**Hand-over after the visit to the assembly-machine builders**

They pick small moulded and turned parts from feeders, often with several grippers side by side on a light arm. Their present ones are too heavy and too dear. They want a pneumatic two-jaw angular gripper, 4,000 a year.

- **Room, without fingers:** 70 mm long, 55 mm wide with the jaws open, 25 mm thick. Mass 60 g at most.
- **Grip:** 2.4 N m closing moment, both jaws together, at 6 bar. Parts up to 0.4 kg. Customers' fingers weigh up to 50 g each and reach 40 mm from the pivots.
- **Movement:** at least 25 mm clear between parallel jaws. Each opens at least 7° from there and closes at least 1° past it. Closing takes 0.08 s. Parts are centred within ±0.15 mm at the finger ends.
- **Air:** filtered, 4 to 7 bar, one hose from a 3/2 valve to an M5 port. When the valve vents, the gripper must let go and open by itself.
- **Life:** 5 million cycles, dry, 5 to 60 °C. IP20 is enough.
- **Mounting:** two M3 screws 18.5 mm apart, at the rear or at mid-body, from either broad face.
- **Fingers:** two M3 screws 10 mm apart, with a 3 mm dowel midway.
- **Options:** 4 mm smooth-barrel inductive switches for "open" or "gripping", and a sprung pressure bar whose hook slides in a guide 15 × 7.5 mm on each broad face.
- **Cost:** €30 each, assembled, with its share of tooling.

We turn, mill, do sheet work and assemble. Outside we have printers, casters, toolmakers, moulders, stampers, spring makers, sintering, extrusion, gear cutting and finishing.

The designer's answer:

### What the numbers ask for

The hard case is the closing moment in a thin body. At 40 mm from the pivots, 2.4 N m leaves 1.2 / 0.04 = 30 N per finger. With friction of 0.15, two fingers hold 2 × 30 × 0.15 = 9 N, against 3.9 N for a part of 0.4 kg. That margin is needed for the arm's acceleration, so the moment can't be traded away.

Seven bar sets the strength. One hose and release on venting mean that air closes the jaws and a spring opens them.

### Two pistons across, not one along

One piston along the body, pulling back inward arms on the jaws, is the obvious layout. In 25 mm of thickness, with 3 mm walls, its bore can be 19 mm; less a 6 mm rod, that gives 153 N at 6 bar. The width limit lets the pivots stand about 19 mm from the centre line, so the moment is 153 × 0.019 = 2.9 N m. Friction takes 10% and the spring about 0.4 N m, which leaves 2.2 N m. A wedge would multiply the force, but adds a sliding, wearing stage.

Instead, two pistons stand back to back in one cross bore. Air enters between them, and each pushes a jaw's tail outward. The bore lies 19 mm behind the pivots. A 12 mm bore would leave 1.8 N m after losses. A 14 mm bore gives 92 N per piston and 2 × 92 × 0.019 = 3.5 N m. Less 10% friction and the spring's 0.49 N m with the jaws shut, about 2.6 N m remains at the worst end of the swing.

The bore runs straight through and needs no end caps, because the tails trap the pistons. The port leads straight into the chamber.

### A body that weighs and costs little

The body is 40 × 40 × 20 mm and holds about 16 cm³ of material. In aluminium that is 43 g, in PA6-GF30 22 g. Aluminium would take the gripper from about 50 g to 71 g. Milling from five sides and honing the bore would also take, I reckon, half an hour, which is most of the €30. So the body is injection moulded, with slides for the bore, the slots and the base.

The cylinder stays as moulded. It has 0.5° of draft from the middle, 13.95 mm there and 14.14 mm at 11 mm out, and lip seals follow that. Its mouths open to 14.8 mm, so that a free 14.4 mm lip enters without touching the slot's edges. Its thinnest wall, 1.2 mm toward the return spring's pocket, sees 0.7 × 7 / 1.2 = 4 MPa at 7 bar. Only the pivot holes and switch bores are reamed.

### One jaw moulding, used twice

Without a coupling, a gripped part would float between two equal pistons. Gear teeth on the inward arms tie the jaws together at a pitch radius of 15 mm. A tooth on one jaw and a notch on the other would need two moulds. Instead each jaw has a tooth over half its width and a notch over the other half, so the same moulding serves both sides, turned over.

The teeth are of module 1.5 with 0.075 mm backlash. That is 0.005 rad between the jaws, or ±0.00125 rad for each, which is ±0.05 mm at 40 mm. A backlash of 0.15 mm would double that, and with the bushes' play would leave nothing of the ±0.15 mm for the moulding's scatter.

The jaws are also PA6-GF30, 10 mm wide. Their tails are 5.5 mm thick, and from behind the root fillet to the tip the finger seats grow outward to 7.5 mm. At 7 bar a 40 mm finger carries about 40 N after losses. At the end of the R2.5 root fillet that makes 40 × 32.6 = 1,300 N mm, or 14 MPa nominal. The first finger hole leaves 6.6 mm of the width, and 40 × 30 = 1,200 N mm there makes up to 19 MPa, less what the finger itself carries. The peaks are higher, and the check returns to them.

### Where metal has to meet plastic

A plastic tail with a 5 mm crown would bear some 85 MPa on the piston's nose, and would creep. A hardened 420 stainless plate is therefore moulded into the tail. Its R5 crown meets the flat nose along a 5 mm line at about 285 MPa, which hard-anodised 7075 aluminium and hardened steel can take. A flat plate would bear off the nose's middle and move the lever between about 16 and 21 mm. The crown keeps it between 18.9 and 19.3 mm. The plate's magnetic foot is also the switches' target.

Each jaw turns on a bronze bush over a 3 mm dowel pressed into both cheeks. At a bare tip the pivot takes 108 + 82 = 190 N at 7 bar, which is 190 / (3.03 × 10.2) = 6 MPa.

### Opening on one spring

A torsion spring round each pin would take width from the bearing, as the jaw's hub already fills 10.2 mm of the slot's 10.6 mm. One compression spring under both arms does the job. It is 9.8 mm across, of 1 mm wire with 3 active coils: 70,000 / (8 × 8.8³ × 3) = 4.3 N/mm. It gives 22 N open and 33 N shut. Through the 15 mm arms, each piston is pushed home with 13 N at first and 8 N at the end, against an estimated 3 to 5 N of seal drag.

The ends are ground. The coil is then solid at 5.0 mm, and 5.8 mm is left with the jaws shut. A brass cap guides the end on a post and carries both arms.

The jaws stop open when the pistons meet, and stop shut when the arms land on pads in the body.

### Screws, air and switches

At mid-body, brass sleeves are moulded in between nut pockets on both faces. On a flat bracket, 0.6 N m gives about 1 kN, spread over 44 mm² of plastic: 23 MPa. The rear holes go plainly through the foot.

A brass insert with an O-ring carries the M5 thread. The switch bores enter beside it, so the hose and cables leave together. An M2 set screw clamps each switch. Both broad faces have the pressure bar's guide.

### What is bought, turned and stamped

The seals, dowels, O-ring, M2 inserts and screws are stock items. Pistons, bushes, sleeves, cap and port insert are turned from bar. The 8,000 bushes a year don't pay for a sintering tool. The tail plates are stamped in a small progressive die.

### Putting it together

The clamp inserts are heat-set and the port insert is pressed in. The pistons enter from the sides with greased seals, then the spring and its cap go in from the front. The first jaw enters from the front at a 15° slant and presses the cap down, and its pin goes in. The second slides in from the side into mesh, and is pinned. Pressing out both pins frees the jaws, pistons and spring for service.

### Check against the brief

- **Size:** met. 60 mm long, 51 mm wide with the jaws open, 20 mm thick.
- **Mass:** met, just under 50 g as drawn. The optional pressure bar isn't counted.
- **Moment:** not shown yet. About 2.6 N m is left at the worst end of the swing at 6 bar, but the 10% friction is an estimate, and 17% would use up the margin. To be measured before release.
- **Payload:** met at 6 bar, with 2.3 times the weight held at rest. At 4 bar the margin is about 1.5. That is too little on a moving arm, so the data sheet must ask for fingers that hold the heaviest parts by shape, not by friction alone. Whether the builders can work with that is still to be asked.
- **Movement:** met. 29 mm clear, 8° open, 2° past parallel.
- **Closing time:** to be tested with 50 g fingers. It needs 3.34 / 0.08 = 42 mm/s at the pistons.
- **Centring:** open. The teeth allow ±0.05 mm at 40 mm, and the bushes' play can add as much: 0.05 + 0.05 = ±0.10 mm leaves 0.05 mm for the moulding's scatter. The tolerances of teeth, pivots and finger seats must be added up against that. Whether the mouldings keep to them, and still run free when warm, is to be tested.
- **Air and release:** one hose and the M5 port are met. Opening is to be tested, as the last 8 N at each piston work against up to 5 N of seal drag. The grip is lost whenever the air is. The instructions therefore call for a latching 3/2 valve behind a check valve, which holds the grip when power or supply fails; how long the trapped air lasts is to be tested. A leak or a torn hose still drops the part, so they also call for a guard round the arm.
- **Life:** shown by calculation for the finger seats only, at room temperature. With a 40 mm finger at 7 bar, seats as thin as the tails would see up to 65 MPa at the edge of the first finger hole, unless the finger shares the bending, and 51 MPa in the root fillet, against about 48 MPa for many loads. At 7.5 mm that falls to 65 × (5.5 / 7.5)² = 35 MPa at the hole and 51 × (5.5 / 7.5)² = 27 MPa in the fillet, for 1 g more. Warmth lowers the limit. The grooved tails see more: 108 × 12.4 = 1,340 N mm at the root makes about 33 MPa in tension and 44 MPa in the ribs, before any notch. Their peaks must be worked out for 60 °C, with shallower grooves if they are too high, and so must the spring's fatigue at 1.17 × 8 × 33 × 8.8 / π = 865 MPa. Voids in the thicker moulding, its life at 60 °C, and the wear of bushes, teeth and seals are to be tested.
- **Environment:** IP20 met, with open levers. Hot running is to be tested.
- **Mounting:** met, with three limits. A flat mid-body bracket allows only 0.6 N m, the rear screws clamp bare plastic and allow about 0.2 N m at the same 23 MPa, and the foot's faces lie 2 mm below the body's, so a rear bracket must end at the step. Whether the plastic keeps the screws tight at 60 °C is to be tested.
- **Fingers:** met. Two 3.4 mm holes for M3 stand 10 mm apart, with a 3 mm dowel hole midway.
- **Options:** the switch bores and the pressure bar's guides are there. The switches' range is to be tested, and a switch can't tell a gripped part from a missed one. Is a signal for closed jaws enough, or must it prove that a part is held?
- **Cost:** not costed, so the €30 stays open until quotes for pieces, moulds and die are added up with the cost of assembly. The moulded bore without caps, the single jaw mould, the stock parts and the turned bushes serve it.

design.py (build123d, millimetres) builds the pieces and their assembly, and ends with product, the parts list, where each made piece names the folder of its shop programs. Its other words: bodies: what moves as one, the first standing still; joins: how the copies of a body hold; joints: a tree, each at 0 in the pose drawn; stops: copies that meet at the end of a range; couples: gears, screws, belts and cables; followers: pushed along until they touch; springs: their two ends; order: each copy with the way it comes from, and how far; show: about six seconds of the product at work; yearly: how many are made in a year; spec: the ratings, loads, sizes and flows of such a product; drives: what moves each axis; tools: tool points with their payload.

FILE: design.py
"""Single-acting pneumatic two-jaw angular gripper, size 40: air closes it, a spring opens it."""
from math import acos, cos, pi, radians, sin, tan

from build123d import *


DRAFT = 0.5  # degrees, on moulded walls
PIN_PRESS, BUSH_PRESS, PORT_PRESS = 0.03, 0.05, 0.08  # interference in the seats: about 1% strain in the plastic
# The bushes and the port insert are knurled; the crests bite 0.1 further, and aren't drawn
BREAK = 0.3  # lead-in chamfers
FLOOR_R = 0.4  # in the corners of moulded pockets

# Housing: x from the base toward the jaw tips, y from jaw to jaw, z through the thickness
BODY_L, BODY_W, BODY_T = 40, 40, 20
FOOT_L, FOOT_T = 10.5, 16
EDGE_R = 0.8
PIVOT_X, PIVOT_Y = 35, 15
BORE_X, BORE_D = 16, 14
MOUTH_D = 14.8
SEAL_TRACK, LEAD_IN = 11, 1  # half length of the cylinder, and the 15 degree cone that closes the lip
SLOT_W = 10.5
SLOT_SPLIT = 29.5  # where the side slots meet the front slot
MOUNT_X, MOUNT_Y = 27, 9.25
NUT_AF, NUT_DEPTH = 5.7, 2.5  # takes an ISO 4032 M3 nut
BRIDGE_R = 3.7  # the bridge's corners, round the mounting sleeves
PAD_Y, PAD_W = 6.5, 1.5  # stop pads under the arms
POCKET_X, POCKET_D = 24.2, 10.4  # floor and width of the spring's pocket
POST_D, POST_H = 4, 6  # guides the spring's cap
RECESS_X, RECESS_L, RECESS_W, RECESS_DEPTH = 29.5, 15, 7.5, 1.3  # guide for the optional pressure bar
LABEL_X, LABEL_L, LABEL_W, LABEL_T = 16.5, 25, 9, 0.15
LABEL_GAP, LABEL_DEPTH = 0.25, 0.2
FOOT_HOLE_X, CLAMP_Y = 4.5, 14.25
M3_CLEAR, M3_FILLET_D = 3.4, 3.6  # ISO 273 medium clearance; the fillet under an ISO 4762 head
# Optional switches: a normally closed one reports open jaws, a normally open one gripping jaws
SENSOR_Y, SENSOR_D = 15.5, 4.1  # takes 4 mm smooth-barrel inductive switches; it opens into the bore's mouth, outside the seals
AIRWAY_D = 2.5
CORING_Y, CORING_Z, CORING_D, CORING_DEPTH = 5.2, 5.3, 2.4, 8.3  # evens the foot's wall, from the base

# Jaw: about its pivot, x along the finger seat, y outward
OPEN, OVERCLOSE = 8, 2  # degrees each side of parallel
JAW_W, JAW_T = 10, 5.5
FINGER_L, TAIL_L = 25, 22
JAW_EDGE_R, TAIL_CORNER_R = 0.3, 1
FINGER_ROOT_R = 2.5  # between finger seat and arm: 27 MPa in the fillet at 7 bar with a 40 mm finger, after friction and spring
FINGER_T, FINGER_STEP, FINGER_STEP_R = 7.5, 2.8, 1  # the finger seat grows outward from behind that fillet: 35 MPa at most beside the first hole
DOWEL_X, DOWEL_D, FINGER_PITCH = 15, 3, 5  # an ISO 2338 dowel between two M3 screws
GROOVE_FROM, GROOVE_STEP, GROOVE_TO = -20, -13.2, 2  # they end behind the finger seat's step
GROOVE_W, RIB_W, GROOVE_R, GROOVE_SHALLOW = 2.4, 1.2, 1.6, 1.3
GROOVE_DEEP, HUB_R = 4, 3.6  # floors of the grooves
GROOVE_CORNER_R = 0.5  # beside the middle rib
ARM_TOP = 5.2  # level with the housing's front when the jaw is open
ARM_UNDER, TAIL_ROOT_R = 3, 3.5
HEEL_UNDER, HEEL_R = 3.9, 6  # crown under the arm's end: the spring bears here, on the centre line
ARM_CORE_Y, ARM_CORE_L, ARM_CORE_DEPTH = -7.6, 6.4, 4.8  # evens the arm's wall, from its underside
LAND_D, LAND_H = 8, 0.1  # thrust land round the pivot
MODULE, PRESSURE_ANGLE, BACKLASH = 1.5, 25, 0.075  # involute teeth; the play lets a gripped part float 0.03 each way at the tips
TOOTH_TIP_R, TOOTH_ROOT_R = 16.5, 13  # they leave the stepped joint on the front
TOOTH_TURN, TOOTH_FILLET = -1, 0.5  # turned toward the base, so that both sides of the notch bear an off-centre grip at about 30 MPa
TOOTH_RELIEF = 0.25  # each row of teeth stands back from the middle plane

# Pivot
PIN_D, PIN_L = 3, 20  # an ISO 2338 m6 dowel, pressed in flush with both cheeks
BUSH_SEAT_D, BUSH_BORE = 4.5, 3.03
BORE_BREAK = 0.15  # lead-in of the thin-walled bores

# Tail plate, hardened: takes the piston's thrust, and its foot is the switch's target
PLATE_T, PLATE_W, PLATE_FOOT = 0.46, 5, 3.3
PLATE_L, PLATE_BEND_R = 8, 0.7
CROWN_R, CROWN_H = 5, 0.35  # it meets the piston along a line, at 290 MPa at most, and keeps the lever level
FOOT_SLOPE, TAB_SLOPE = OPEN + 3, OVERCLOSE + 3  # the flanks stay clear of the piston over the whole swing
PLATE_TAB, PLATE_KEY_D, PLATE_KEY_AT = 4.3, 1.2, 3  # keyed anchor inside the tail
LUG_AT, LUG_L, LUG_H, LUG_GRIP = 5.2, 1.5, 1.9, 0.6  # notches left by the mould's lugs, which hold the plate down

# Piston, from its back to its nose
PISTON_D = BORE_D - 0.15  # running clearance in the moulded bore, with room for the anodising
BOSS_D, BOSS_H = 5, 0.8  # keeps the chamber open over the airway
BACK_FLANGE, FRONT_FLANGE, NOSE_D = 1.6, 3.6, 6.6
SEAL_SEAT_D, SEAL_GROOVE_W = 8, 3  # groove for a 14 x 8 x 2.55 lip ring
SEAL_W, SEAL_HEEL_D, SEAL_LIP_T, SEAL_LAND = 2.55, 13.2, 0.6, 0.3
SEAL_LIP_D, SEAL_LIP_BORE = 14.4, 7.6  # the free lips, which the bore and the groove squeeze by 11 to 12%

# Inserts and clamp screws
SLEEVE_D, SLEEVE_BORE = 4.5, 3.2  # passes an M3 screw
SLEEVE_FLANGE_D, SLEEVE_FLANGE_T = 7.5, 1  # each flange is the whole floor of a nut pocket
PORT_THREAD, PORT_PITCH = 5, 0.8  # M5 air port to ISO 16030
PORT_SEAT_D, PORT_BODY_L, PORT_L = 8.7, 4, 7  # the face takes a fitting's gasket of 8
RING_D, RING_CORD = 6.5, 1  # O-ring on the port insert
RING_BORE, RING_AT, RING_GROOVE_W, RING_PLAY = 8.1, 4.8, 1.5, 0.2  # squeezes it by 20%
CLAMP_INSERT_D, CLAMP_INSERT_L = 3, 4  # M2 heat-set insert in each outer foot hole, flush with the underside
CLAMP_D, CLAMP_L, CLAMP_KEY = 2, 6, 0.9  # flush, its tip just clears a switch; less than half a turn clamps it

# Return spring and its cap
SPRING_D, SPRING_WIRE, SPRING_COILS, SPRING_FREE = 9.8, 1, 3, 13.4  # ground ends; 4.3 N/mm at G = 70 GPa: 22 N open, 33 N shut
CAP_T, CAP_SPIGOT_D, CAP_SPIGOT_L, CAP_BORE = 0.6, 7.5, 5, 4.2

# Sizes that follow from these
AXIS_Z = BODY_T / 2
BRIDGE_TOP = MOUNT_X + BRIDGE_R
SWING = OPEN + OVERCLOSE
LEVER = PIVOT_X - BORE_X
JAW_OUT = BODY_W / 2 - PIVOT_Y
JAW_IN = JAW_OUT - JAW_T
FINGER_OUT = JAW_IN + FINGER_T
TEETH = 2 * PIVOT_Y / MODULE  # of the whole wheel that each arm is a piece of
BUSH_L = JAW_W + 2 * LAND_H
BUSH_D, PORT_D = BUSH_SEAT_D + BUSH_PRESS, PORT_SEAT_D + PORT_PRESS
SLEEVE_L = BODY_T - 2 * NUT_DEPTH
CROWN_AT = TAIL_L + PLATE_T - LEVER
CROWN_Y = JAW_IN - CROWN_H - PLATE_T
GROOVE_AT = BOSS_H + BACK_FLANGE
FLANGE_AT = GROOVE_AT + SEAL_GROOVE_W
SEAL_AT = FLANGE_AT - SEAL_W
NOSE_AT = FLANGE_AT + FRONT_FLANGE

SIDES = (-1, 1)
ON_BASE = (Align.CENTER, Align.CENTER, Align.MIN)
UNDER_BASE = (Align.CENTER, Align.CENTER, Align.MAX)
FROM_X = (Align.MIN, Align.CENTER, Align.CENTER)
PLATE_ON_JAW = Location((-TAIL_L - PLATE_T, CROWN_Y, 0), (-90, 0, 0))
ALONG_X = Location((0, 0, 0), (0, 90, 0))


def lean(height):
    """What the draft takes off a wall of this height."""
    return height * tan(radians(DRAFT))


def mirrored(x, y, *z):
    """A place on each side of the centre line."""
    return [(x, side * y, *z) for side in SIDES]


def nose_reach(angle):
    """How far a piston's nose stands from the centre line when its jaw is open by this angle."""
    a = radians(angle)
    return PIVOT_Y - LEVER * sin(a) + (CROWN_Y + CROWN_R) * cos(a) - CROWN_R


def arm_underside(y, angle):
    """The x of an arm's underside, y from the centre line, when its jaw is open by this angle."""
    a = radians(angle)
    return PIVOT_X - ARM_UNDER / cos(a) + (PIVOT_Y - y) * tan(a)


def heel_reach(angle):
    """The x of a heel's crown when its jaw is open by this angle."""
    a = radians(angle)
    return PIVOT_X + PIVOT_Y * sin(a) + (HEEL_R - HEEL_UNDER) * cos(a) - HEEL_R


def plate_face(x, slope, inset=0):
    """How high a flank of the tail plate, or a plane inset from it, lies over the crown; the slope is negative toward the foot."""
    a = radians(slope)
    return CROWN_R - (CROWN_R - inset) / cos(a) + (x - CROWN_AT) * tan(a)


PISTON_L = round(nose_reach(OPEN), 2)  # open, the pistons stand back to back and stop the jaws
STROKE = round(nose_reach(-OVERCLOSE) - nose_reach(OPEN), 2)
PARALLEL = round(nose_reach(0) - nose_reach(OPEN), 2)  # the stroke at which the jaws stand parallel
PAD_TOP = round(arm_underside(PAD_Y - PAD_W / 2, -OVERCLOSE), 2)  # shut, the arms land on the pads
CAP_X = round(heel_reach(OPEN), 2)
CAP_TRAVEL = round(heel_reach(OPEN) - heel_reach(-OVERCLOSE), 2)
SPRING_FITTED = round(CAP_X - CAP_T - POCKET_X, 2)


def housing_block():
    """The housing's skin: body and foot, with rounded edges."""
    with BuildPart() as body:
        with Locations((FOOT_L, 0, 0)):
            Box(BODY_L - FOOT_L, BODY_W, BODY_T, align=FROM_X)
        fillet(body.edges(), EDGE_R)
    with BuildPart() as block:
        Box(BORE_X, BODY_W, FOOT_T, align=FROM_X)
        fillet(block.edges(), EDGE_R)
        add(body.part)
    return block.part


def cross_bore():
    """The cylinder, left as it comes off the polished cores: drafted from the middle, at size where the lips rest, with a lead-in and a mouth at each end."""
    middle = BORE_D / 2 - lean(SEAL_AT)
    half = [(middle + lean(SEAL_TRACK), SEAL_TRACK), (MOUTH_D / 2 - lean(BODY_W / 2 - SEAL_TRACK), SEAL_TRACK + LEAD_IN), (MOUTH_D / 2, BODY_W / 2), (0, BODY_W / 2)]
    with BuildPart() as bore:
        with BuildSketch(Plane(origin=(BORE_X, 0, 0))):
            Polygon(*[(r, -y) for r, y in reversed(half)], (middle, 0), *half, align=None)
        revolve(axis=Axis((BORE_X, 0, 0), (0, 1, 0)))
    return bore.part


def bridge():
    """What joins the cheeks in front of the bore, with the stop pads. Its sides lean like the open tails."""
    slope = tan(radians(OPEN))
    side = MOUNT_Y + BRIDGE_R / cos(radians(OPEN))
    half = [(BRIDGE_TOP, side + BRIDGE_R * slope), (BORE_X, side - (MOUNT_X - BORE_X) * slope)]
    with BuildPart() as part:
        with BuildSketch() as outline:
            Polygon(*half, *[(x, -y) for x, y in reversed(half)], align=None)
            fillet(outline.vertices().group_by(Axis.X)[-1], BRIDGE_R)
            with Locations(*mirrored(MOUNT_X, PAD_Y)):
                Rectangle(PAD_TOP - MOUNT_X, PAD_W, align=(Align.MIN, Align.CENTER))
        extrude(amount=BODY_T / 2, both=True)
    return part.part


def fork(root, mouth):
    """Section of the slot between the cheeks, drafted from its root and flared at its mouth."""
    wide = SLOT_W / 2 + lean(mouth - root)
    half = [(root, SLOT_W / 2), (mouth - BREAK, wide), (mouth, wide + BREAK)]
    return [(u, -z) for u, z in half] + half[::-1]


def spring_pocket():
    """The round pocket in the bridge, with a lead-in between the cheeks and a post in its middle."""
    r = POCKET_D / 2
    with BuildPart() as pocket:
        with BuildSketch() as section:
            Polygon((POCKET_X, 0), (BRIDGE_TOP, 0), (BRIDGE_TOP, r + BREAK), (BRIDGE_TOP - BREAK, r), (POCKET_X, r - 2 * lean(BRIDGE_TOP - POCKET_X)), align=None)
            fillet(section.vertices().group_by(Axis.X)[0].sort_by(Axis.Y)[-1], BREAK)
        revolve(axis=Axis.X)
        Box(BODY_L, BODY_W, SLOT_W, align=FROM_X, mode=Mode.INTERSECT)
        with BuildPart(Plane.YZ.offset(POCKET_X), mode=Mode.SUBTRACT) as post:
            Cone(POST_D / 2 + lean(POST_H), POST_D / 2, POST_H, align=ON_BASE)
            chamfer(post.faces().sort_by(Axis.X)[-1].edges(), 2 * BREAK)
    return pocket.part


def jaw_slot():
    """The room between the cheeks, open at the front and down both sides, and the spring's pocket."""
    with BuildPart() as slot:
        with BuildSketch(Plane.XZ):
            Polygon(*fork(SLOT_SPLIT, BODY_L), align=None)
        extrude(amount=BODY_W / 2, both=True)
        for root, end in ((MOUNT_Y, SLOT_SPLIT), (BODY_W / 2 - 2 * EDGE_R, BODY_L)):
            with BuildSketch(Plane.YZ.offset(BORE_X)):
                Polygon(*fork(root, BODY_W / 2), align=None)
                mirror(about=Plane.YZ)
            extrude(amount=end - BORE_X)
        add(bridge(), mode=Mode.SUBTRACT)
        add(spring_pocket())
    return slot.part


def port_seat():
    """Takes the port insert: a lead-in, the press seat, a cone and the O-ring's smooth bore. The insert stops on its floor."""
    seat, ring = PORT_SEAT_D / 2, RING_BORE / 2
    with BuildPart() as room:
        with BuildSketch():
            Polygon((0, 0), (PORT_L, 0), (PORT_L, ring), (RING_AT, ring), (PORT_BODY_L, seat), (BREAK, seat), (0, seat + BREAK), align=None)
        revolve(axis=Axis.X)
    return room.part


def base_bores(stock=0):
    """What enters from the base: port and airway, switch bores and coring."""
    switches = [(side * SENSOR_Y, 0) for side in SIDES]
    with BuildPart() as bores:
        with BuildSketch(Plane.YZ):
            Circle(AIRWAY_D / 2)
            with Locations(*switches):
                Circle(SENSOR_D / 2 - stock)
        extrude(amount=BORE_X)
        with Locations(Plane.YZ), Locations(*switches):
            Cone(SENSOR_D / 2 + BREAK, SENSOR_D / 2 - stock, BREAK + stock, align=ON_BASE)
        with BuildSketch(Plane.YZ):
            with GridLocations(2 * CORING_Y, 2 * CORING_Z, 2, 2):
                Circle(CORING_D / 2)
        extrude(amount=CORING_DEPTH, taper=DRAFT)
        fillet(bores.faces().filter_by_position(Axis.X, CORING_DEPTH - 0.01, CORING_DEPTH + 0.01).filter_by(Axis.X).edges(), 2 * FLOOR_R)
        add(port_seat())
    return bores.part


def bar_guide():
    """The recess in each broad face in which the optional pressure bar's hook slides."""
    with BuildPart() as recess:
        with BuildSketch():
            with Locations((RECESS_X, 0)):
                Rectangle(RECESS_L, RECESS_W)
        extrude(amount=-RECESS_DEPTH, taper=2 * DRAFT)
        fillet(recess.edges().filter_by(lambda e: e.center().Z < -0.1), BREAK)
    return recess.part


def sleeve_blank():
    """Outside of a mounting sleeve: a spool with a flange at each end."""
    with BuildPart() as blank:
        Cylinder(SLEEVE_D / 2, SLEEVE_L)
        with Locations(*[(0, 0, side * (SLEEVE_L - SLEEVE_FLANGE_T) / 2) for side in SIDES]):
            Cylinder(SLEEVE_FLANGE_D / 2, SLEEVE_FLANGE_T)
    return blank.part


def make_housing(stock=0):
    """With stock, the housing as it leaves the mould, before it is reamed."""
    pivot_d = PIN_D - PIN_PRESS - 2 * stock
    with BuildPart() as housing:
        add(housing_block())
        for room in (cross_bore(), jaw_slot(), base_bores(stock)):
            add(room, mode=Mode.SUBTRACT)
        # The mounting sleeves are moulded in
        with Locations(*mirrored(MOUNT_X, MOUNT_Y)):
            add(sleeve_blank(), mode=Mode.SUBTRACT)
        # Both broad faces are alike
        for face in (Plane.XY, Plane.XY.rotated((180, 0, 0))):
            cheek, foot = face.offset(BODY_T / 2), face.offset(FOOT_T / 2)
            # Guide for the pressure bar
            add(cheek * bar_guide(), mode=Mode.SUBTRACT)
            # Nut pockets, down to the sleeves' flanges
            with BuildSketch(cheek):
                with Locations(*mirrored(MOUNT_X, MOUNT_Y)):
                    RegularPolygon(NUT_AF / 2, 6, major_radius=False)
            extrude(amount=-NUT_DEPTH, taper=DRAFT, mode=Mode.SUBTRACT)
            # Pivot holes
            with Locations(cheek), Locations(*mirrored(PIVOT_X, PIVOT_Y)):
                CounterSinkHole(pivot_d / 2, PIN_D / 2 + BORE_BREAK, BODY_T / 2, 90)
            # Foot: mounting holes, and holes for the clamp inserts, which cross the switch bores
            with Locations(foot), Locations(*mirrored(FOOT_HOLE_X, MOUNT_Y)):
                Hole(M3_CLEAR / 2, FOOT_T / 2)
            with Locations(foot), Locations(*mirrored(FOOT_HOLE_X, CLAMP_Y)):
                Hole(CLAMP_INSERT_D / 2, FOOT_T / 2)
        # Seat of the label
        with BuildSketch(Plane.XY.offset(BODY_T / 2)):
            with Locations((LABEL_X, 0)):
                SlotOverall(LABEL_L + 2 * LABEL_GAP, LABEL_W + 2 * LABEL_GAP, rotation=90)
        extrude(amount=-LABEL_DEPTH, mode=Mode.SUBTRACT)
    return housing.part


def tooth(gap=False):
    """One involute tooth, or the gap between two, pointing along -y; its pitch circle touches the gripper's centre line."""
    alpha = radians(PRESSURE_ANGLE)
    base_r = PIVOT_Y * cos(alpha)
    radii = [base_r + (TOOTH_TIP_R + BREAK - base_r) * (step / 6) ** 2 for step in range(7)]

    def flank(r, side):
        roll = acos(min(base_r / r, 1))
        half = (pi * MODULE - BACKLASH) / (4 * PIVOT_Y) + (tan(alpha) - alpha) - (tan(roll) - roll)
        half = pi / TEETH - half if gap else half
        return (side * r * sin(half), -r * cos(half))

    with BuildSketch() as shape:
        with BuildLine():
            for side in SIDES:
                Line((0, 0), flank(base_r, side))
                for first in range(0, len(radii) - 1, 2):
                    ThreePointArc(*[flank(r, side) for r in radii[first:first + 3]])
            Line(flank(radii[-1], -1), flank(radii[-1], 1))
        make_face()
    return shape.sketch


def jaw_outline(notched):
    """Finger seat, tail and inward arm. The arm ends in a tooth, or in a notch with the spring's heel under it."""
    top = ARM_TOP / cos(radians(OPEN))
    with BuildSketch() as outline:
        Polygon((-ARM_UNDER, 0), (-ARM_UNDER, -TOOTH_TIP_R), (top - TOOTH_TIP_R * tan(radians(OPEN)), -TOOTH_TIP_R), (top, 0), align=None)
        with BuildSketch(mode=Mode.PRIVATE) as wheel:
            Circle(TOOTH_TIP_R if notched else TOOTH_ROOT_R)
            add(tooth(notched), rotation=TOOTH_TURN, mode=Mode.SUBTRACT if notched else Mode.ADD)
            Circle(TOOTH_ROOT_R)
            Circle(TOOTH_TIP_R, mode=Mode.INTERSECT)
            fillet(wheel.vertices().filter_by(lambda v: v.Y < 0 and abs(Vector(v).length - TOOTH_ROOT_R) < 0.01), TOOTH_FILLET)
        if notched:
            with BuildSketch(mode=Mode.PRIVATE) as heel:
                with Locations((HEEL_R - HEEL_UNDER, -PIVOT_Y)):
                    Circle(HEEL_R)
                split(bisect_by=Plane.YZ.offset(-ARM_UNDER), keep=Keep.BOTTOM)
            add(heel.sketch)
        add(wheel.sketch, mode=Mode.INTERSECT)
        seat = [(FINGER_L, FINGER_OUT), (FINGER_STEP + FINGER_OUT - JAW_OUT, FINGER_OUT), (FINGER_STEP, JAW_OUT)]
        Polygon((-TAIL_L, JAW_IN), (FINGER_L, JAW_IN), *seat, (-TAIL_L, JAW_OUT), align=None)
        fillet(outline.vertices().filter_by(lambda v: v.Y > JAW_OUT - 0.1 and 0 < v.X < FINGER_L - 0.1), FINGER_STEP_R)
        for corner, radius in ((1, TAIL_ROOT_R), (-2, FINGER_ROOT_R)):
            inner_face = outline.vertices().filter_by_position(Axis.Y, JAW_IN - 0.01, JAW_IN + 0.01).sort_by(Axis.X)
            fillet(inner_face[corner], radius)
    return outline.sketch


def jaw_rows():
    """Over one half of its width the arm has a tooth, over the other half the notch for the other jaw's tooth."""
    return jaw_outline(notched=False), jaw_outline(notched=True)


def jaw_half(side, row, other):
    """One half of the jaw's width. The outer side from tail to tip, the finger seat's inner face, the arm's front and the teeth are square, the other walls drafted."""
    with BuildSketch() as overhang:
        add(row)
        add(other, mode=Mode.SUBTRACT)
    with BuildPart() as half:
        extrude(row, amount=side * JAW_W / 2)
        walls = half.faces().filter_by(lambda f: abs(f.normal_at().Z) < 0.1 and 1 - TOOTH_ROOT_R < f.center().Y < JAW_OUT - 0.1)
        draft(walls.filter_by(lambda f: not 0 < f.center().X < FINGER_L - 0.1), Plane.XY, side * DRAFT)
        tail_end = half.faces().sort_by(Axis.X)[0]
        fillet(tail_end.edges().sort_by(Axis.Z, reverse=side < 0)[-1], TAIL_CORNER_R)
        rim = half.faces().sort_by(Axis.Y)[-1].edges() + half.faces().sort_by(Axis.X)[-1].edges()
        # From the finger seat the rounding runs on over the step and round the tail
        fillet(rim.filter_by(lambda e: abs(e.center().Z) > 1 and e.center().Y > 0 and e.center().X > FINGER_L / 2), JAW_EDGE_R)
        extrude(overhang.sketch, amount=TOOTH_RELIEF, dir=(0, 0, side), mode=Mode.SUBTRACT)
    return half.part


def plate_section(inset, top):
    """The tail plate's channel, filled up to this height; with an inset, the room inside it."""
    middle, half = radians(TAB_SLOPE - FOOT_SLOPE) / 2, radians(TAB_SLOPE + FOOT_SLOPE) / 2
    ridge, left, right = CROWN_AT + (CROWN_R - inset) * sin(middle) / cos(half), inset, PLATE_L - inset
    face = [(x, plate_face(x, slope, inset)) for x, slope in ((left, -FOOT_SLOPE), (ridge, TAB_SLOPE), (right, TAB_SLOPE))]
    with BuildSketch() as section:
        Polygon(*face, (right, top), (left, top), align=None)
        for corner, radius in zip(face, (PLATE_BEND_R + PLATE_T, CROWN_R, PLATE_BEND_R + PLATE_T)):
            fillet(section.vertices().sort_by_distance(corner)[0], radius - inset)
    return section.sketch


def jaw_blank():
    """The jaw's skin, with its thrust lands, the pad behind the tail plate and a notch beside each of the plate's edges."""
    tooth_row, notch_row = jaw_rows()
    on_plate = Plane(PLATE_ON_JAW * Plane.XZ.location)
    with BuildPart() as jaw:
        add(jaw_half(1, tooth_row, notch_row))
        add(jaw_half(-1, notch_row, tooth_row))
        Cylinder(LAND_D / 2, BUSH_L)
        with BuildSketch(on_plate):
            add(plate_section(PLATE_T / 2, PLATE_FOOT))
        extrude(amount=PLATE_W / 2, both=True)
        for side in SIDES:
            with BuildSketch(on_plate.offset(side * (PLATE_W / 2 - LUG_GRIP))):
                with Locations((LUG_AT, 0)):
                    Rectangle(LUG_L, LUG_H, align=Align.MIN)
            extrude(amount=side * JAW_W / 2, taper=-DRAFT, mode=Mode.SUBTRACT)
    return jaw.part


def groove_cores():
    """Two grooves between three ribs. Their floors step behind the piston, arch over the hub and end behind the finger seat."""
    depths = [(GROOVE_FROM, GROOVE_SHALLOW), (GROOVE_STEP, GROOVE_SHALLOW), (GROOVE_STEP, GROOVE_DEEP), (GROOVE_TO, GROOVE_DEEP)]
    with BuildPart() as floors:
        with BuildSketch() as section:
            Polygon(*[(x, JAW_OUT - depth) for x, depth in depths], (GROOVE_TO, JAW_OUT), (GROOVE_FROM, JAW_OUT), align=None)
            Circle(HUB_R, mode=Mode.SUBTRACT)
            fillet(section.vertices().group_by(Axis.Y)[0], FLOOR_R)
            fillet(section.vertices().group_by(Axis.X)[-1].sort_by(Axis.Y)[0], FLOOR_R)
        extrude(amount=JAW_W / 2, both=True)
    with BuildPart() as cores:
        with BuildSketch(Plane.ZX.offset(JAW_OUT)) as outline:
            with Locations((0, (GROOVE_FROM + GROOVE_TO) / 2)):
                RectangleRounded(2 * GROOVE_W + RIB_W, GROOVE_TO - GROOVE_FROM, GROOVE_R)
                Rectangle(RIB_W, GROOVE_TO - GROOVE_FROM, mode=Mode.SUBTRACT)
            fillet(outline.vertices().group_by(Axis.Y)[-1].filter_by_position(Axis.X, -RIB_W, RIB_W), GROOVE_CORNER_R)
        extrude(amount=-GROOVE_DEEP, taper=2 * DRAFT)
        add(floors.part, mode=Mode.INTERSECT)
    return cores.part


def face_cores():
    """What enters the jaw's outer face: the grooves and the finger holes."""
    with BuildPart() as cores:
        add(groove_cores())
        with BuildSketch(Plane.ZX.offset(FINGER_OUT)):
            with Locations((0, DOWEL_X)):
                Circle(DOWEL_D / 2)
                with GridLocations(0, 2 * FINGER_PITCH, 1, 2):
                    Circle(M3_CLEAR / 2)
        extrude(amount=-FINGER_T)
    return cores.part


def arm_cores():
    """Two pockets in the arm's underside, in line with the grooves."""
    with BuildPart() as cores:
        with BuildSketch(Plane.YZ.offset(-ARM_UNDER)):
            with Locations((ARM_CORE_Y, 0)), GridLocations(0, GROOVE_W + RIB_W, 1, 2):
                RectangleRounded(ARM_CORE_L, GROOVE_W, EDGE_R)
        extrude(amount=ARM_CORE_DEPTH, taper=2 * DRAFT)
        fillet(cores.faces().group_by(Axis.X)[-1].edges(), FLOOR_R)
    return cores.part


def bush_seat(stock=0):
    """The pivot hole, with a lead-in at each end."""
    r, mouth = BUSH_SEAT_D / 2 - stock, BUSH_SEAT_D / 2 + BREAK
    half = [(r, BUSH_L / 2 - (mouth - r)), (mouth, BUSH_L / 2), (0, BUSH_L / 2)]
    with BuildPart() as seat:
        with BuildSketch(Plane.XZ):
            Polygon(*[(x, -z) for x, z in reversed(half)], *half, align=None)
        revolve(axis=Axis.Z)
    return seat.part


def make_jaw():
    """Both jaws are this one moulding, turned over. The tail plate is moulded in."""
    with BuildPart() as jaw:
        add(jaw_blank())
        for room in (face_cores(), arm_cores(), bush_seat(), PLATE_ON_JAW * make_tail_plate()):
            add(room, mode=Mode.SUBTRACT)
    return jaw.part


def make_tail_plate():
    """A channel of strip: foot, crowned thrust face and keyed anchor tab. The crown lies on z = 0, the foot's outside on x = 0."""
    with BuildPart() as plate:
        with BuildSketch(Plane.XZ):
            add(plate_section(0, PLATE_TAB))
            add(plate_section(PLATE_T, PLATE_TAB), mode=Mode.SUBTRACT)
            with Locations((0, PLATE_FOOT)):
                Rectangle(CROWN_AT, PLATE_TAB, align=Align.MIN, mode=Mode.SUBTRACT)
        extrude(amount=PLATE_W / 2, both=True)
        with Locations(Location((PLATE_L, 0, PLATE_KEY_AT), (0, 90, 0))):
            Hole(PLATE_KEY_D / 2, PLATE_T)
    return plate.part


def make_piston():
    """A spool: spacer boss, back flange, seal groove, guide flange and a flat nose, greased where the tail plate rocks on it."""
    with BuildPart() as piston:
        for z, length in ((BOSS_H, BACK_FLANGE), (FLANGE_AT, FRONT_FLANGE)):
            with Locations((0, 0, z)):
                Cylinder(PISTON_D / 2, length, align=ON_BASE)
        chamfer(piston.edges().filter_by(GeomType.CIRCLE), BREAK)
        Cylinder(BOSS_D / 2, BOSS_H, align=ON_BASE)
        with Locations((0, 0, GROOVE_AT)):
            Cylinder(SEAL_SEAT_D / 2, SEAL_GROOVE_W, align=ON_BASE)
        with Locations((0, 0, NOSE_AT)):
            Cylinder(NOSE_D / 2, PISTON_L - NOSE_AT, align=ON_BASE)
        chamfer(piston.faces().sort_by(Axis.Z)[-1].edges(), BREAK)
    return piston.part


def make_piston_seal():
    """A lip ring as it is sold, its open side toward the air at z = 0."""
    seat, heel, inner, outer = SEAL_SEAT_D / 2, SEAL_HEEL_D / 2, SEAL_LIP_BORE / 2, SEAL_LIP_D / 2
    lips = [(inner, SEAL_LAND), (inner, 0), (inner + SEAL_LIP_T, 0), ((seat + heel) / 2, SEAL_W / 2), (outer - SEAL_LIP_T, 0), (outer, 0), (outer, SEAL_LAND)]
    with BuildPart() as seal:
        with BuildSketch(Plane.XZ):
            Polygon(*lips, (heel, SEAL_W), (seat, SEAL_W), align=None)
        revolve(axis=Axis.Z)
    return seal.part


def make_pivot_bush():
    """A tube with a knurl round its middle and a lead-in at each end, outside and inside."""
    with BuildPart() as bush:
        Cylinder(BUSH_D / 2, BUSH_L)
        chamfer(bush.edges().filter_by(GeomType.CIRCLE), BREAK)
        for face in (Plane.XY, Plane.XY.rotated((180, 0, 0))):
            with Locations(face.offset(BUSH_L / 2)):
                CounterSinkHole(BUSH_BORE / 2, BUSH_BORE / 2 + BORE_BREAK, BUSH_L / 2, 90)
    return bush.part


def make_mounting_sleeve():
    """The seat of an M3 screw's head or nut. On a flat bracket the flanges spread 1 kN (0.6 N m, the most allowed) into the cheeks
    at 23 MPa; with a spacer in the pocket toward the bracket, the screw clamps metal only and takes 1.2 N m."""
    with BuildPart() as sleeve:
        add(sleeve_blank())
        for face in (Plane.XY, Plane.XY.rotated((180, 0, 0))):
            with Locations(face.offset(SLEEVE_L / 2)):
                CounterSinkHole(SLEEVE_BORE / 2, M3_FILLET_D / 2, SLEEVE_L / 2, 90)
    return sleeve.part


def make_port_insert():
    """A knurled body, and a spigot with the O-ring's groove. The fitting's gasket seals on its face at z = 0."""
    with BuildPart() as insert:
        for d, length in ((PORT_D, PORT_BODY_L), (RING_BORE - RING_PLAY, PORT_L)):
            Cylinder(d / 2, length, align=ON_BASE)
            chamfer(insert.faces().sort_by(Axis.Z)[-1].edges(), BREAK)
        with BuildSketch(Plane.XY.offset(RING_AT)):
            Circle(PORT_D / 2)
            Circle(RING_D / 2, mode=Mode.SUBTRACT)
        extrude(amount=RING_GROOVE_W, mode=Mode.SUBTRACT)
        with Locations(Plane.XY.rotated((180, 0, 0))):
            CounterSinkHole(PORT_THREAD / 2, PORT_THREAD / 2 + BORE_BREAK, PORT_L, 90)
    return insert.part


def make_port_seal():
    """The O-ring as it is sold."""
    with BuildPart() as ring:
        Torus((RING_D + RING_CORD) / 2, RING_CORD / 2)
    return ring.part


def make_pivot_pin():
    """A ground stainless dowel as it is sold. The jaw's bush turns on it, at 6 MPa at most."""
    with BuildPart() as pin:
        Cylinder(PIN_D / 2, PIN_L, align=ON_BASE)
        chamfer(pin.edges().filter_by(GeomType.CIRCLE), BREAK)
    return pin.part


def make_clamp_insert():
    """Brass heat-set insert: the clamp screw's thread. The hole under it stays free for the melt that it pushes ahead."""
    with BuildPart() as insert:
        Cylinder(CLAMP_INSERT_D / 2, CLAMP_INSERT_L, align=UNDER_BASE)
        Hole(CLAMP_D / 2)
    return insert.part


def make_clamp_screw():
    """Set screw that holds an optional switch in its bore; 0.05 N m is enough."""
    with BuildPart() as screw:
        with Locations((0, 0, -CLAMP_L)):
            Cylinder(CLAMP_D / 2, CLAMP_L, align=ON_BASE)
        chamfer(screw.edges().sort_by(Axis.Z)[0], BREAK)
        with BuildSketch():
            RegularPolygon(CLAMP_KEY / 2, 6, major_radius=False)
        extrude(amount=-CLAMP_L / 2, mode=Mode.SUBTRACT)
    return screw.part


def make_return_spring():
    """The room that the coil takes with the jaws open."""
    with BuildPart() as spring:
        Cylinder(SPRING_D / 2, SPRING_FITTED, align=ON_BASE)
        Hole(SPRING_D / 2 - SPRING_WIRE)
    return spring.part


def make_spring_cap():
    """Sits in the spring's end, slides on the post, and carries both heels on its greased face at z = 0; its rim is their lead-in."""
    with BuildPart() as cap:
        Cylinder(SPRING_D / 2, CAP_T, align=UNDER_BASE)
        chamfer(cap.faces().sort_by(Axis.Z)[-1].edges(), BREAK)
        Cylinder(CAP_SPIGOT_D / 2, CAP_T + CAP_SPIGOT_L, align=UNDER_BASE)
        chamfer(cap.faces().sort_by(Axis.Z)[0].edges(), BREAK)
        CounterSinkHole(CAP_BORE / 2, CAP_BORE / 2 + BORE_BREAK, CAP_T + CAP_SPIGOT_L, 90)
    return cap.part


def make_label():
    """The self-adhesive type label, without its print."""
    with BuildPart() as label:
        with BuildSketch():
            SlotOverall(LABEL_L, LABEL_W, rotation=90)
        extrude(amount=LABEL_T)
    return label.part


if __name__ == "__main__":
    jaw, plate, bush, pin = make_jaw(), make_tail_plate(), make_pivot_bush(), make_pivot_pin()
    piston, seal, sleeve, screw = make_piston(), make_piston_seal(), make_mounting_sleeve(), make_clamp_screw()
    middle = Location((0, 0, AXIS_Z))
    jaws = [Location((PIVOT_X, -PIVOT_Y, AXIS_Z), (180, 0, OPEN)), Location((PIVOT_X, PIVOT_Y, AXIS_Z), (0, 0, OPEN))]
    pistons = [Location((BORE_X, 0, AXIS_Z), (-90 * side, 0, 0)) for side in SIDES]
    clamps = [Location(at, (180, 0, 0)) for at in mirrored(FOOT_HOLE_X, CLAMP_Y, AXIS_Z - FOOT_T / 2)]
    assembly = Compound(children=[
        middle * make_housing(),  # Housing-1
        middle * ALONG_X * make_port_insert(),  # Port insert-1
        Location((RING_AT + RING_GROOVE_W / 2, 0, AXIS_Z)) * ALONG_X * make_port_seal(),  # Port seal-1
        *[Location(at) * sleeve for at in mirrored(MOUNT_X, MOUNT_Y, AXIS_Z)],  # Mounting sleeve
        *[place * piston for place in pistons],  # Piston
        *[place * Location((0, 0, SEAL_AT)) * seal for place in pistons],  # Piston seal
        Location((POCKET_X, 0, AXIS_Z)) * ALONG_X * make_return_spring(),  # Return spring-1
        Location((CAP_X, 0, AXIS_Z)) * ALONG_X * make_spring_cap(),  # Spring cap-1
        *[place * jaw for place in jaws],  # Jaw
        *[place * PLATE_ON_JAW * plate for place in jaws],  # Tail plate
        *[place * bush for place in jaws],  # Pivot bush
        *[Location(at) * pin for at in mirrored(PIVOT_X, PIVOT_Y, AXIS_Z - PIN_L / 2)],  # Pivot pin
        *[place * make_clamp_insert() for place in clamps],  # Clamp insert
        *[place * screw for place in clamps],  # Clamp screw
        Location((LABEL_X, 0, BODY_T - LABEL_DEPTH)) * make_label(),  # Label-1
    ])

# Supply: filtered air, 4 to 7 bar, from an outside latching 3/2 valve behind a check valve to the M5 port; venting it lets go. No cable or board is fitted.
# At 6 bar each piston pushes with 92 N on a 19 mm lever: 3.5 N m for both jaws, 2.7 after 10% friction and the spring's 0.46.
# Vented, the spring acts on a 15 mm lever and pushes each piston home with 13 N at first and 8 N at the end; a greased seal drags 3 to 5 N.
BAR, BAR_MOST, EFFICIENCY = 6, 7, 0.9
CLOSING_SECONDS = 0.08
PAYLOAD_KG, CLOSING_NM = 0.4, 2.4
THRUST_PER_BAR = 0.1 * pi * BORE_D ** 2 / 4
NEAR_TIP = [PIVOT_X + FINGER_L * cos(radians(OPEN)), -PIVOT_Y - FINGER_L * sin(radians(OPEN)), AXIS_Z]
JAW_ENTRY = radians(15)  # the first jaw comes from the front at this slant, which takes its tail past the bridge
BLACK = "#323336 plastic"

product = {
    "name": "Pneumatic two-jaw angular gripper, size 40",
    "yearly": 4000,
    "pieces": {
        "Housing": {"folder": "housing", "material": "PA6-GF30", "finish": BLACK},
        "Jaw": {"folder": "jaw", "material": "PA6-GF30", "finish": BLACK},
        "Tail plate": {"folder": "tail_plate", "material": "stainless steel 420", "finish": "stainless steel"},
        "Pivot bush": {"folder": "pivot_bush", "material": "phosphor bronze", "finish": "bronze"},
        "Piston": {"folder": "piston", "material": "aluminium 7075-T6", "finish": "#a6a18a anodised aluminium"},
        "Port insert": {"folder": "port_insert", "material": "brass C360", "finish": "brass"},
        "Mounting sleeve": {"folder": "mounting_sleeve", "material": "brass C360", "finish": "brass"},
        "Return spring": {"folder": "return_spring", "material": "stainless spring steel 301", "finish": "stainless steel"},
        "Spring cap": {"folder": "spring_cap", "material": "brass C360", "finish": "brass"},
        "Label": {"folder": "label", "material": "PET", "finish": "#363e72 plastic"},
        "Piston seal": {"bought": "pneumatic piston lip seal NBR 14 x 8 x 2.55", "material": "rubber NBR", "finish": "black rubber", "grams": 0.25},
        "Port seal": {"bought": "ORING 6.5x1", "material": "rubber NBR"},
        "Pivot pin": {"bought": "ISO2338 3x20", "material": "stainless steel 303", "finish": "stainless steel"},
        "Clamp insert": {"bought": "INSERT M2x4"},
        "Clamp screw": {"bought": "ISO4026 M2x6"},  # a DIN 267-28 locking patch holds it while no switch is fitted; the patch isn't drawn
    },
    "bodies": {
        "housing": ["Housing-1"],
        "near jaw": ["Jaw-1", "Tail plate-1", "Pivot bush-1"],
        "far jaw": ["Jaw-2", "Tail plate-2", "Pivot bush-2"],
        "near piston": ["Piston-1", "Piston seal-1"],
        "far piston": ["Piston-2", "Piston seal-2"],
        "cap": ["Spring cap-1", "Return spring-1"],  # the spring stands in the housing, and only its end goes with the cap
    },
    "joins": [
        ["Port insert-1", "Housing-1", "press"],
        ["Label-1", "Housing-1", "glue"],
        *[[f"Mounting sleeve-{n}", "Housing-1", "overmould"] for n in (1, 2)],
        *[[f"Pivot pin-{n}", "Housing-1", "press"] for n in (1, 2)],
        *[[f"Clamp insert-{n}", "Housing-1", "press"] for n in (1, 2)],  # pressed in hot
        *[[f"Pivot bush-{n}", f"Jaw-{n}", "press"] for n in (1, 2)],
        *[[f"Tail plate-{n}", f"Jaw-{n}", "overmould"] for n in (1, 2)],
    ],
    "joints": [
        {"name": "near jaw", "type": "hinge", "on": "housing", "moves": "near jaw", "at": [PIVOT_X, -PIVOT_Y, AXIS_Z], "axis": [0, 0, 1], "range": [0, SWING]},
        {"name": "far jaw", "type": "hinge", "on": "housing", "moves": "far jaw", "at": [PIVOT_X, PIVOT_Y, AXIS_Z], "axis": [0, 0, 1], "range": [-SWING, 0]},
        {"name": "near piston", "type": "slide", "on": "housing", "moves": "near piston", "at": [BORE_X, 0, AXIS_Z], "axis": [0, -1, 0], "range": [0, STROKE]},
        {"name": "far piston", "type": "slide", "on": "housing", "moves": "far piston", "at": [BORE_X, 0, AXIS_Z], "axis": [0, 1, 0], "range": [0, STROKE]},
        {"name": "cap", "type": "slide", "on": "housing", "moves": "cap", "at": [CAP_X, 0, AXIS_Z], "axis": [-1, 0, 0], "range": [0, CAP_TRAVEL]},
    ],
    "couples": [{"follows": "far jaw", "drive": "near jaw", "ratio": -1, "between": ["Jaw-2", "Jaw-1"]}],
    # The spring holds the tails on the pistons' noses, and the air holds the noses on the tails
    "followers": [
        {"joint": "near jaw", "between": ["Tail plate-1", "Piston-1"], "toward": -1},
        {"joint": "far piston", "between": ["Piston-2", "Tail plate-2"], "toward": 1},
        {"joint": "cap", "between": ["Spring cap-1", "Jaw-1"], "toward": -1},  # it bears on both heels alike; one is named
    ],
    "stops": [
        {"joint": "near jaw", "at": SWING, "between": ["Jaw-1", "Housing-1"]},
        {"joint": "near piston", "at": 0, "between": ["Piston-1", "Piston-2"]},
    ],
    "springs": [{"copy": "Return spring-1", "from": ["housing", [POCKET_X, 0, AXIS_Z]], "to": ["cap", [POCKET_X + SPRING_FITTED, 0, AXIS_Z]]}],
    # One valve moves one axis. The far piston shares the chamber and drives its own jaw with the same thrust; one is listed
    "drives": [{"joint": "near piston", "by": ["Housing-1", "Piston-1"], "rated": round(EFFICIENCY * BAR * THRUST_PER_BAR), "peak": round(EFFICIENCY * BAR_MOST * THRUST_PER_BAR), "speed": round(STROKE / CLOSING_SECONDS)}],
    # The work is held between the tips of both jaws; one is named
    "tools": [{"on": "Jaw-1", "at": [PIVOT_X + FINGER_L, 0, AXIS_Z], "payload_kg": PAYLOAD_KG}],
    "order": [
        {"put": ["Housing-1"]},
        {"put": ["Mounting sleeve-1", "Mounting sleeve-2"], "from": [0, 0, 1], "travel": 25},  # they stand in the mould, and the housing is shot round them
        {"put": ["Clamp insert-1", "Clamp insert-2"], "from": [0, 0, -1], "travel": 10},
        {"put": ["Clamp screw-1", "Clamp screw-2"], "from": [0, 0, -1], "travel": 10},
        {"group": "port", "steps": [{"put": ["Port insert-1"]}, {"put": ["Port seal-1"], "from": [1, 0, 0], "travel": 5}]},
        {"put": ["@port"], "from": [-1, 0, 0], "travel": 10},
        *[step for n, side in enumerate(SIDES, 1) for step in (
            {"group": f"piston {n}", "steps": [
                {"put": [f"Piston-{n}"]},
                {"put": [f"Piston seal-{n}"], "from": [0, -side, 0], "travel": 10}]},  # greased, and stretched over the back flange
            {"put": [f"@piston {n}"], "from": [0, side, 0], "travel": 25})],
        {"put": ["Return spring-1"], "from": [1, 0, 0], "travel": 20},
        {"put": ["Spring cap-1"], "from": [1, 0, 0], "travel": 15},
        # The first jaw presses the cap down on its way in, and once pinned holds it there; the second slides over the cap into mesh
        *[step for n, side, way in ((1, -1, [cos(JAW_ENTRY), -sin(JAW_ENTRY), 0]), (2, 1, [0, 1, 0])) for step in (
            {"group": f"jaw {n}", "steps": [
                {"put": [f"Jaw-{n}"]},
                {"put": [f"Tail plate-{n}"], "from": [0, -side, 0], "travel": 6},  # stands in the mould, and the jaw is shot round it
                {"put": [f"Pivot bush-{n}"], "from": [0, 0, 1], "travel": 15}]},
            {"put": [f"@jaw {n}"], "from": way, "travel": 30},
            {"put": [f"Pivot pin-{n}"], "from": [0, 0, 1], "travel": 25})],
        {"put": ["Label-1"], "from": [0, 0, 1], "travel": 5},
    ],
    "show": [
        {"move": {"near piston": travel, "far piston": travel}, "seconds": seconds}
        for travel, seconds in [(STROKE, 1.2), (0, 1.2)] + [(PARALLEL, 0.3), (PARALLEL, 0.7), (0, 0.3), (0, 0.5)] * 2
    ],
    "spec": {
        "grams": 50,
        "size": [60, None, BODY_T],
        "ip": 20,
        "mates": [["Port insert-1", "M5"]],
        # The air ends in the chamber between the pistons, and is vented back through the same port; "out" is that chamber
        "flows": [{"of": "air", "bar": BAR, "in": [1, 0, AXIS_Z], "out": [BORE_X - BOSS_D, 0, AXIS_Z], "bore": 2}],
        # The moment of both jaws, from the thrust of both pistons
        "work": [{"drive": "near piston", "by": "fluid", "out": "near jaw", "travel": SWING, "newtons": 1000 * CLOSING_NM, "rated": round(2 * BAR * THRUST_PER_BAR)}],
        # At the highest pressure: the cylinder, a jaw on its stop, and the grip at a tip; then the payload's weight on one tip
        "loads": [
            {"in": "Housing-1", "bar": BAR_MOST},
            {"joint": "near jaw", "newton_metres": round(BAR_MOST * THRUST_PER_BAR * LEVER / 1000, 1)},
            {"on": "Jaw-1", "newtons": round(BAR_MOST * THRUST_PER_BAR * LEVER / FINGER_L), "way": [0, -1, 0], "at": NEAR_TIP},
            {"on": "Jaw-1", "newtons": round(9.81 * PAYLOAD_KG), "way": [0, 0, -1], "at": NEAR_TIP},
        ],
    },
}
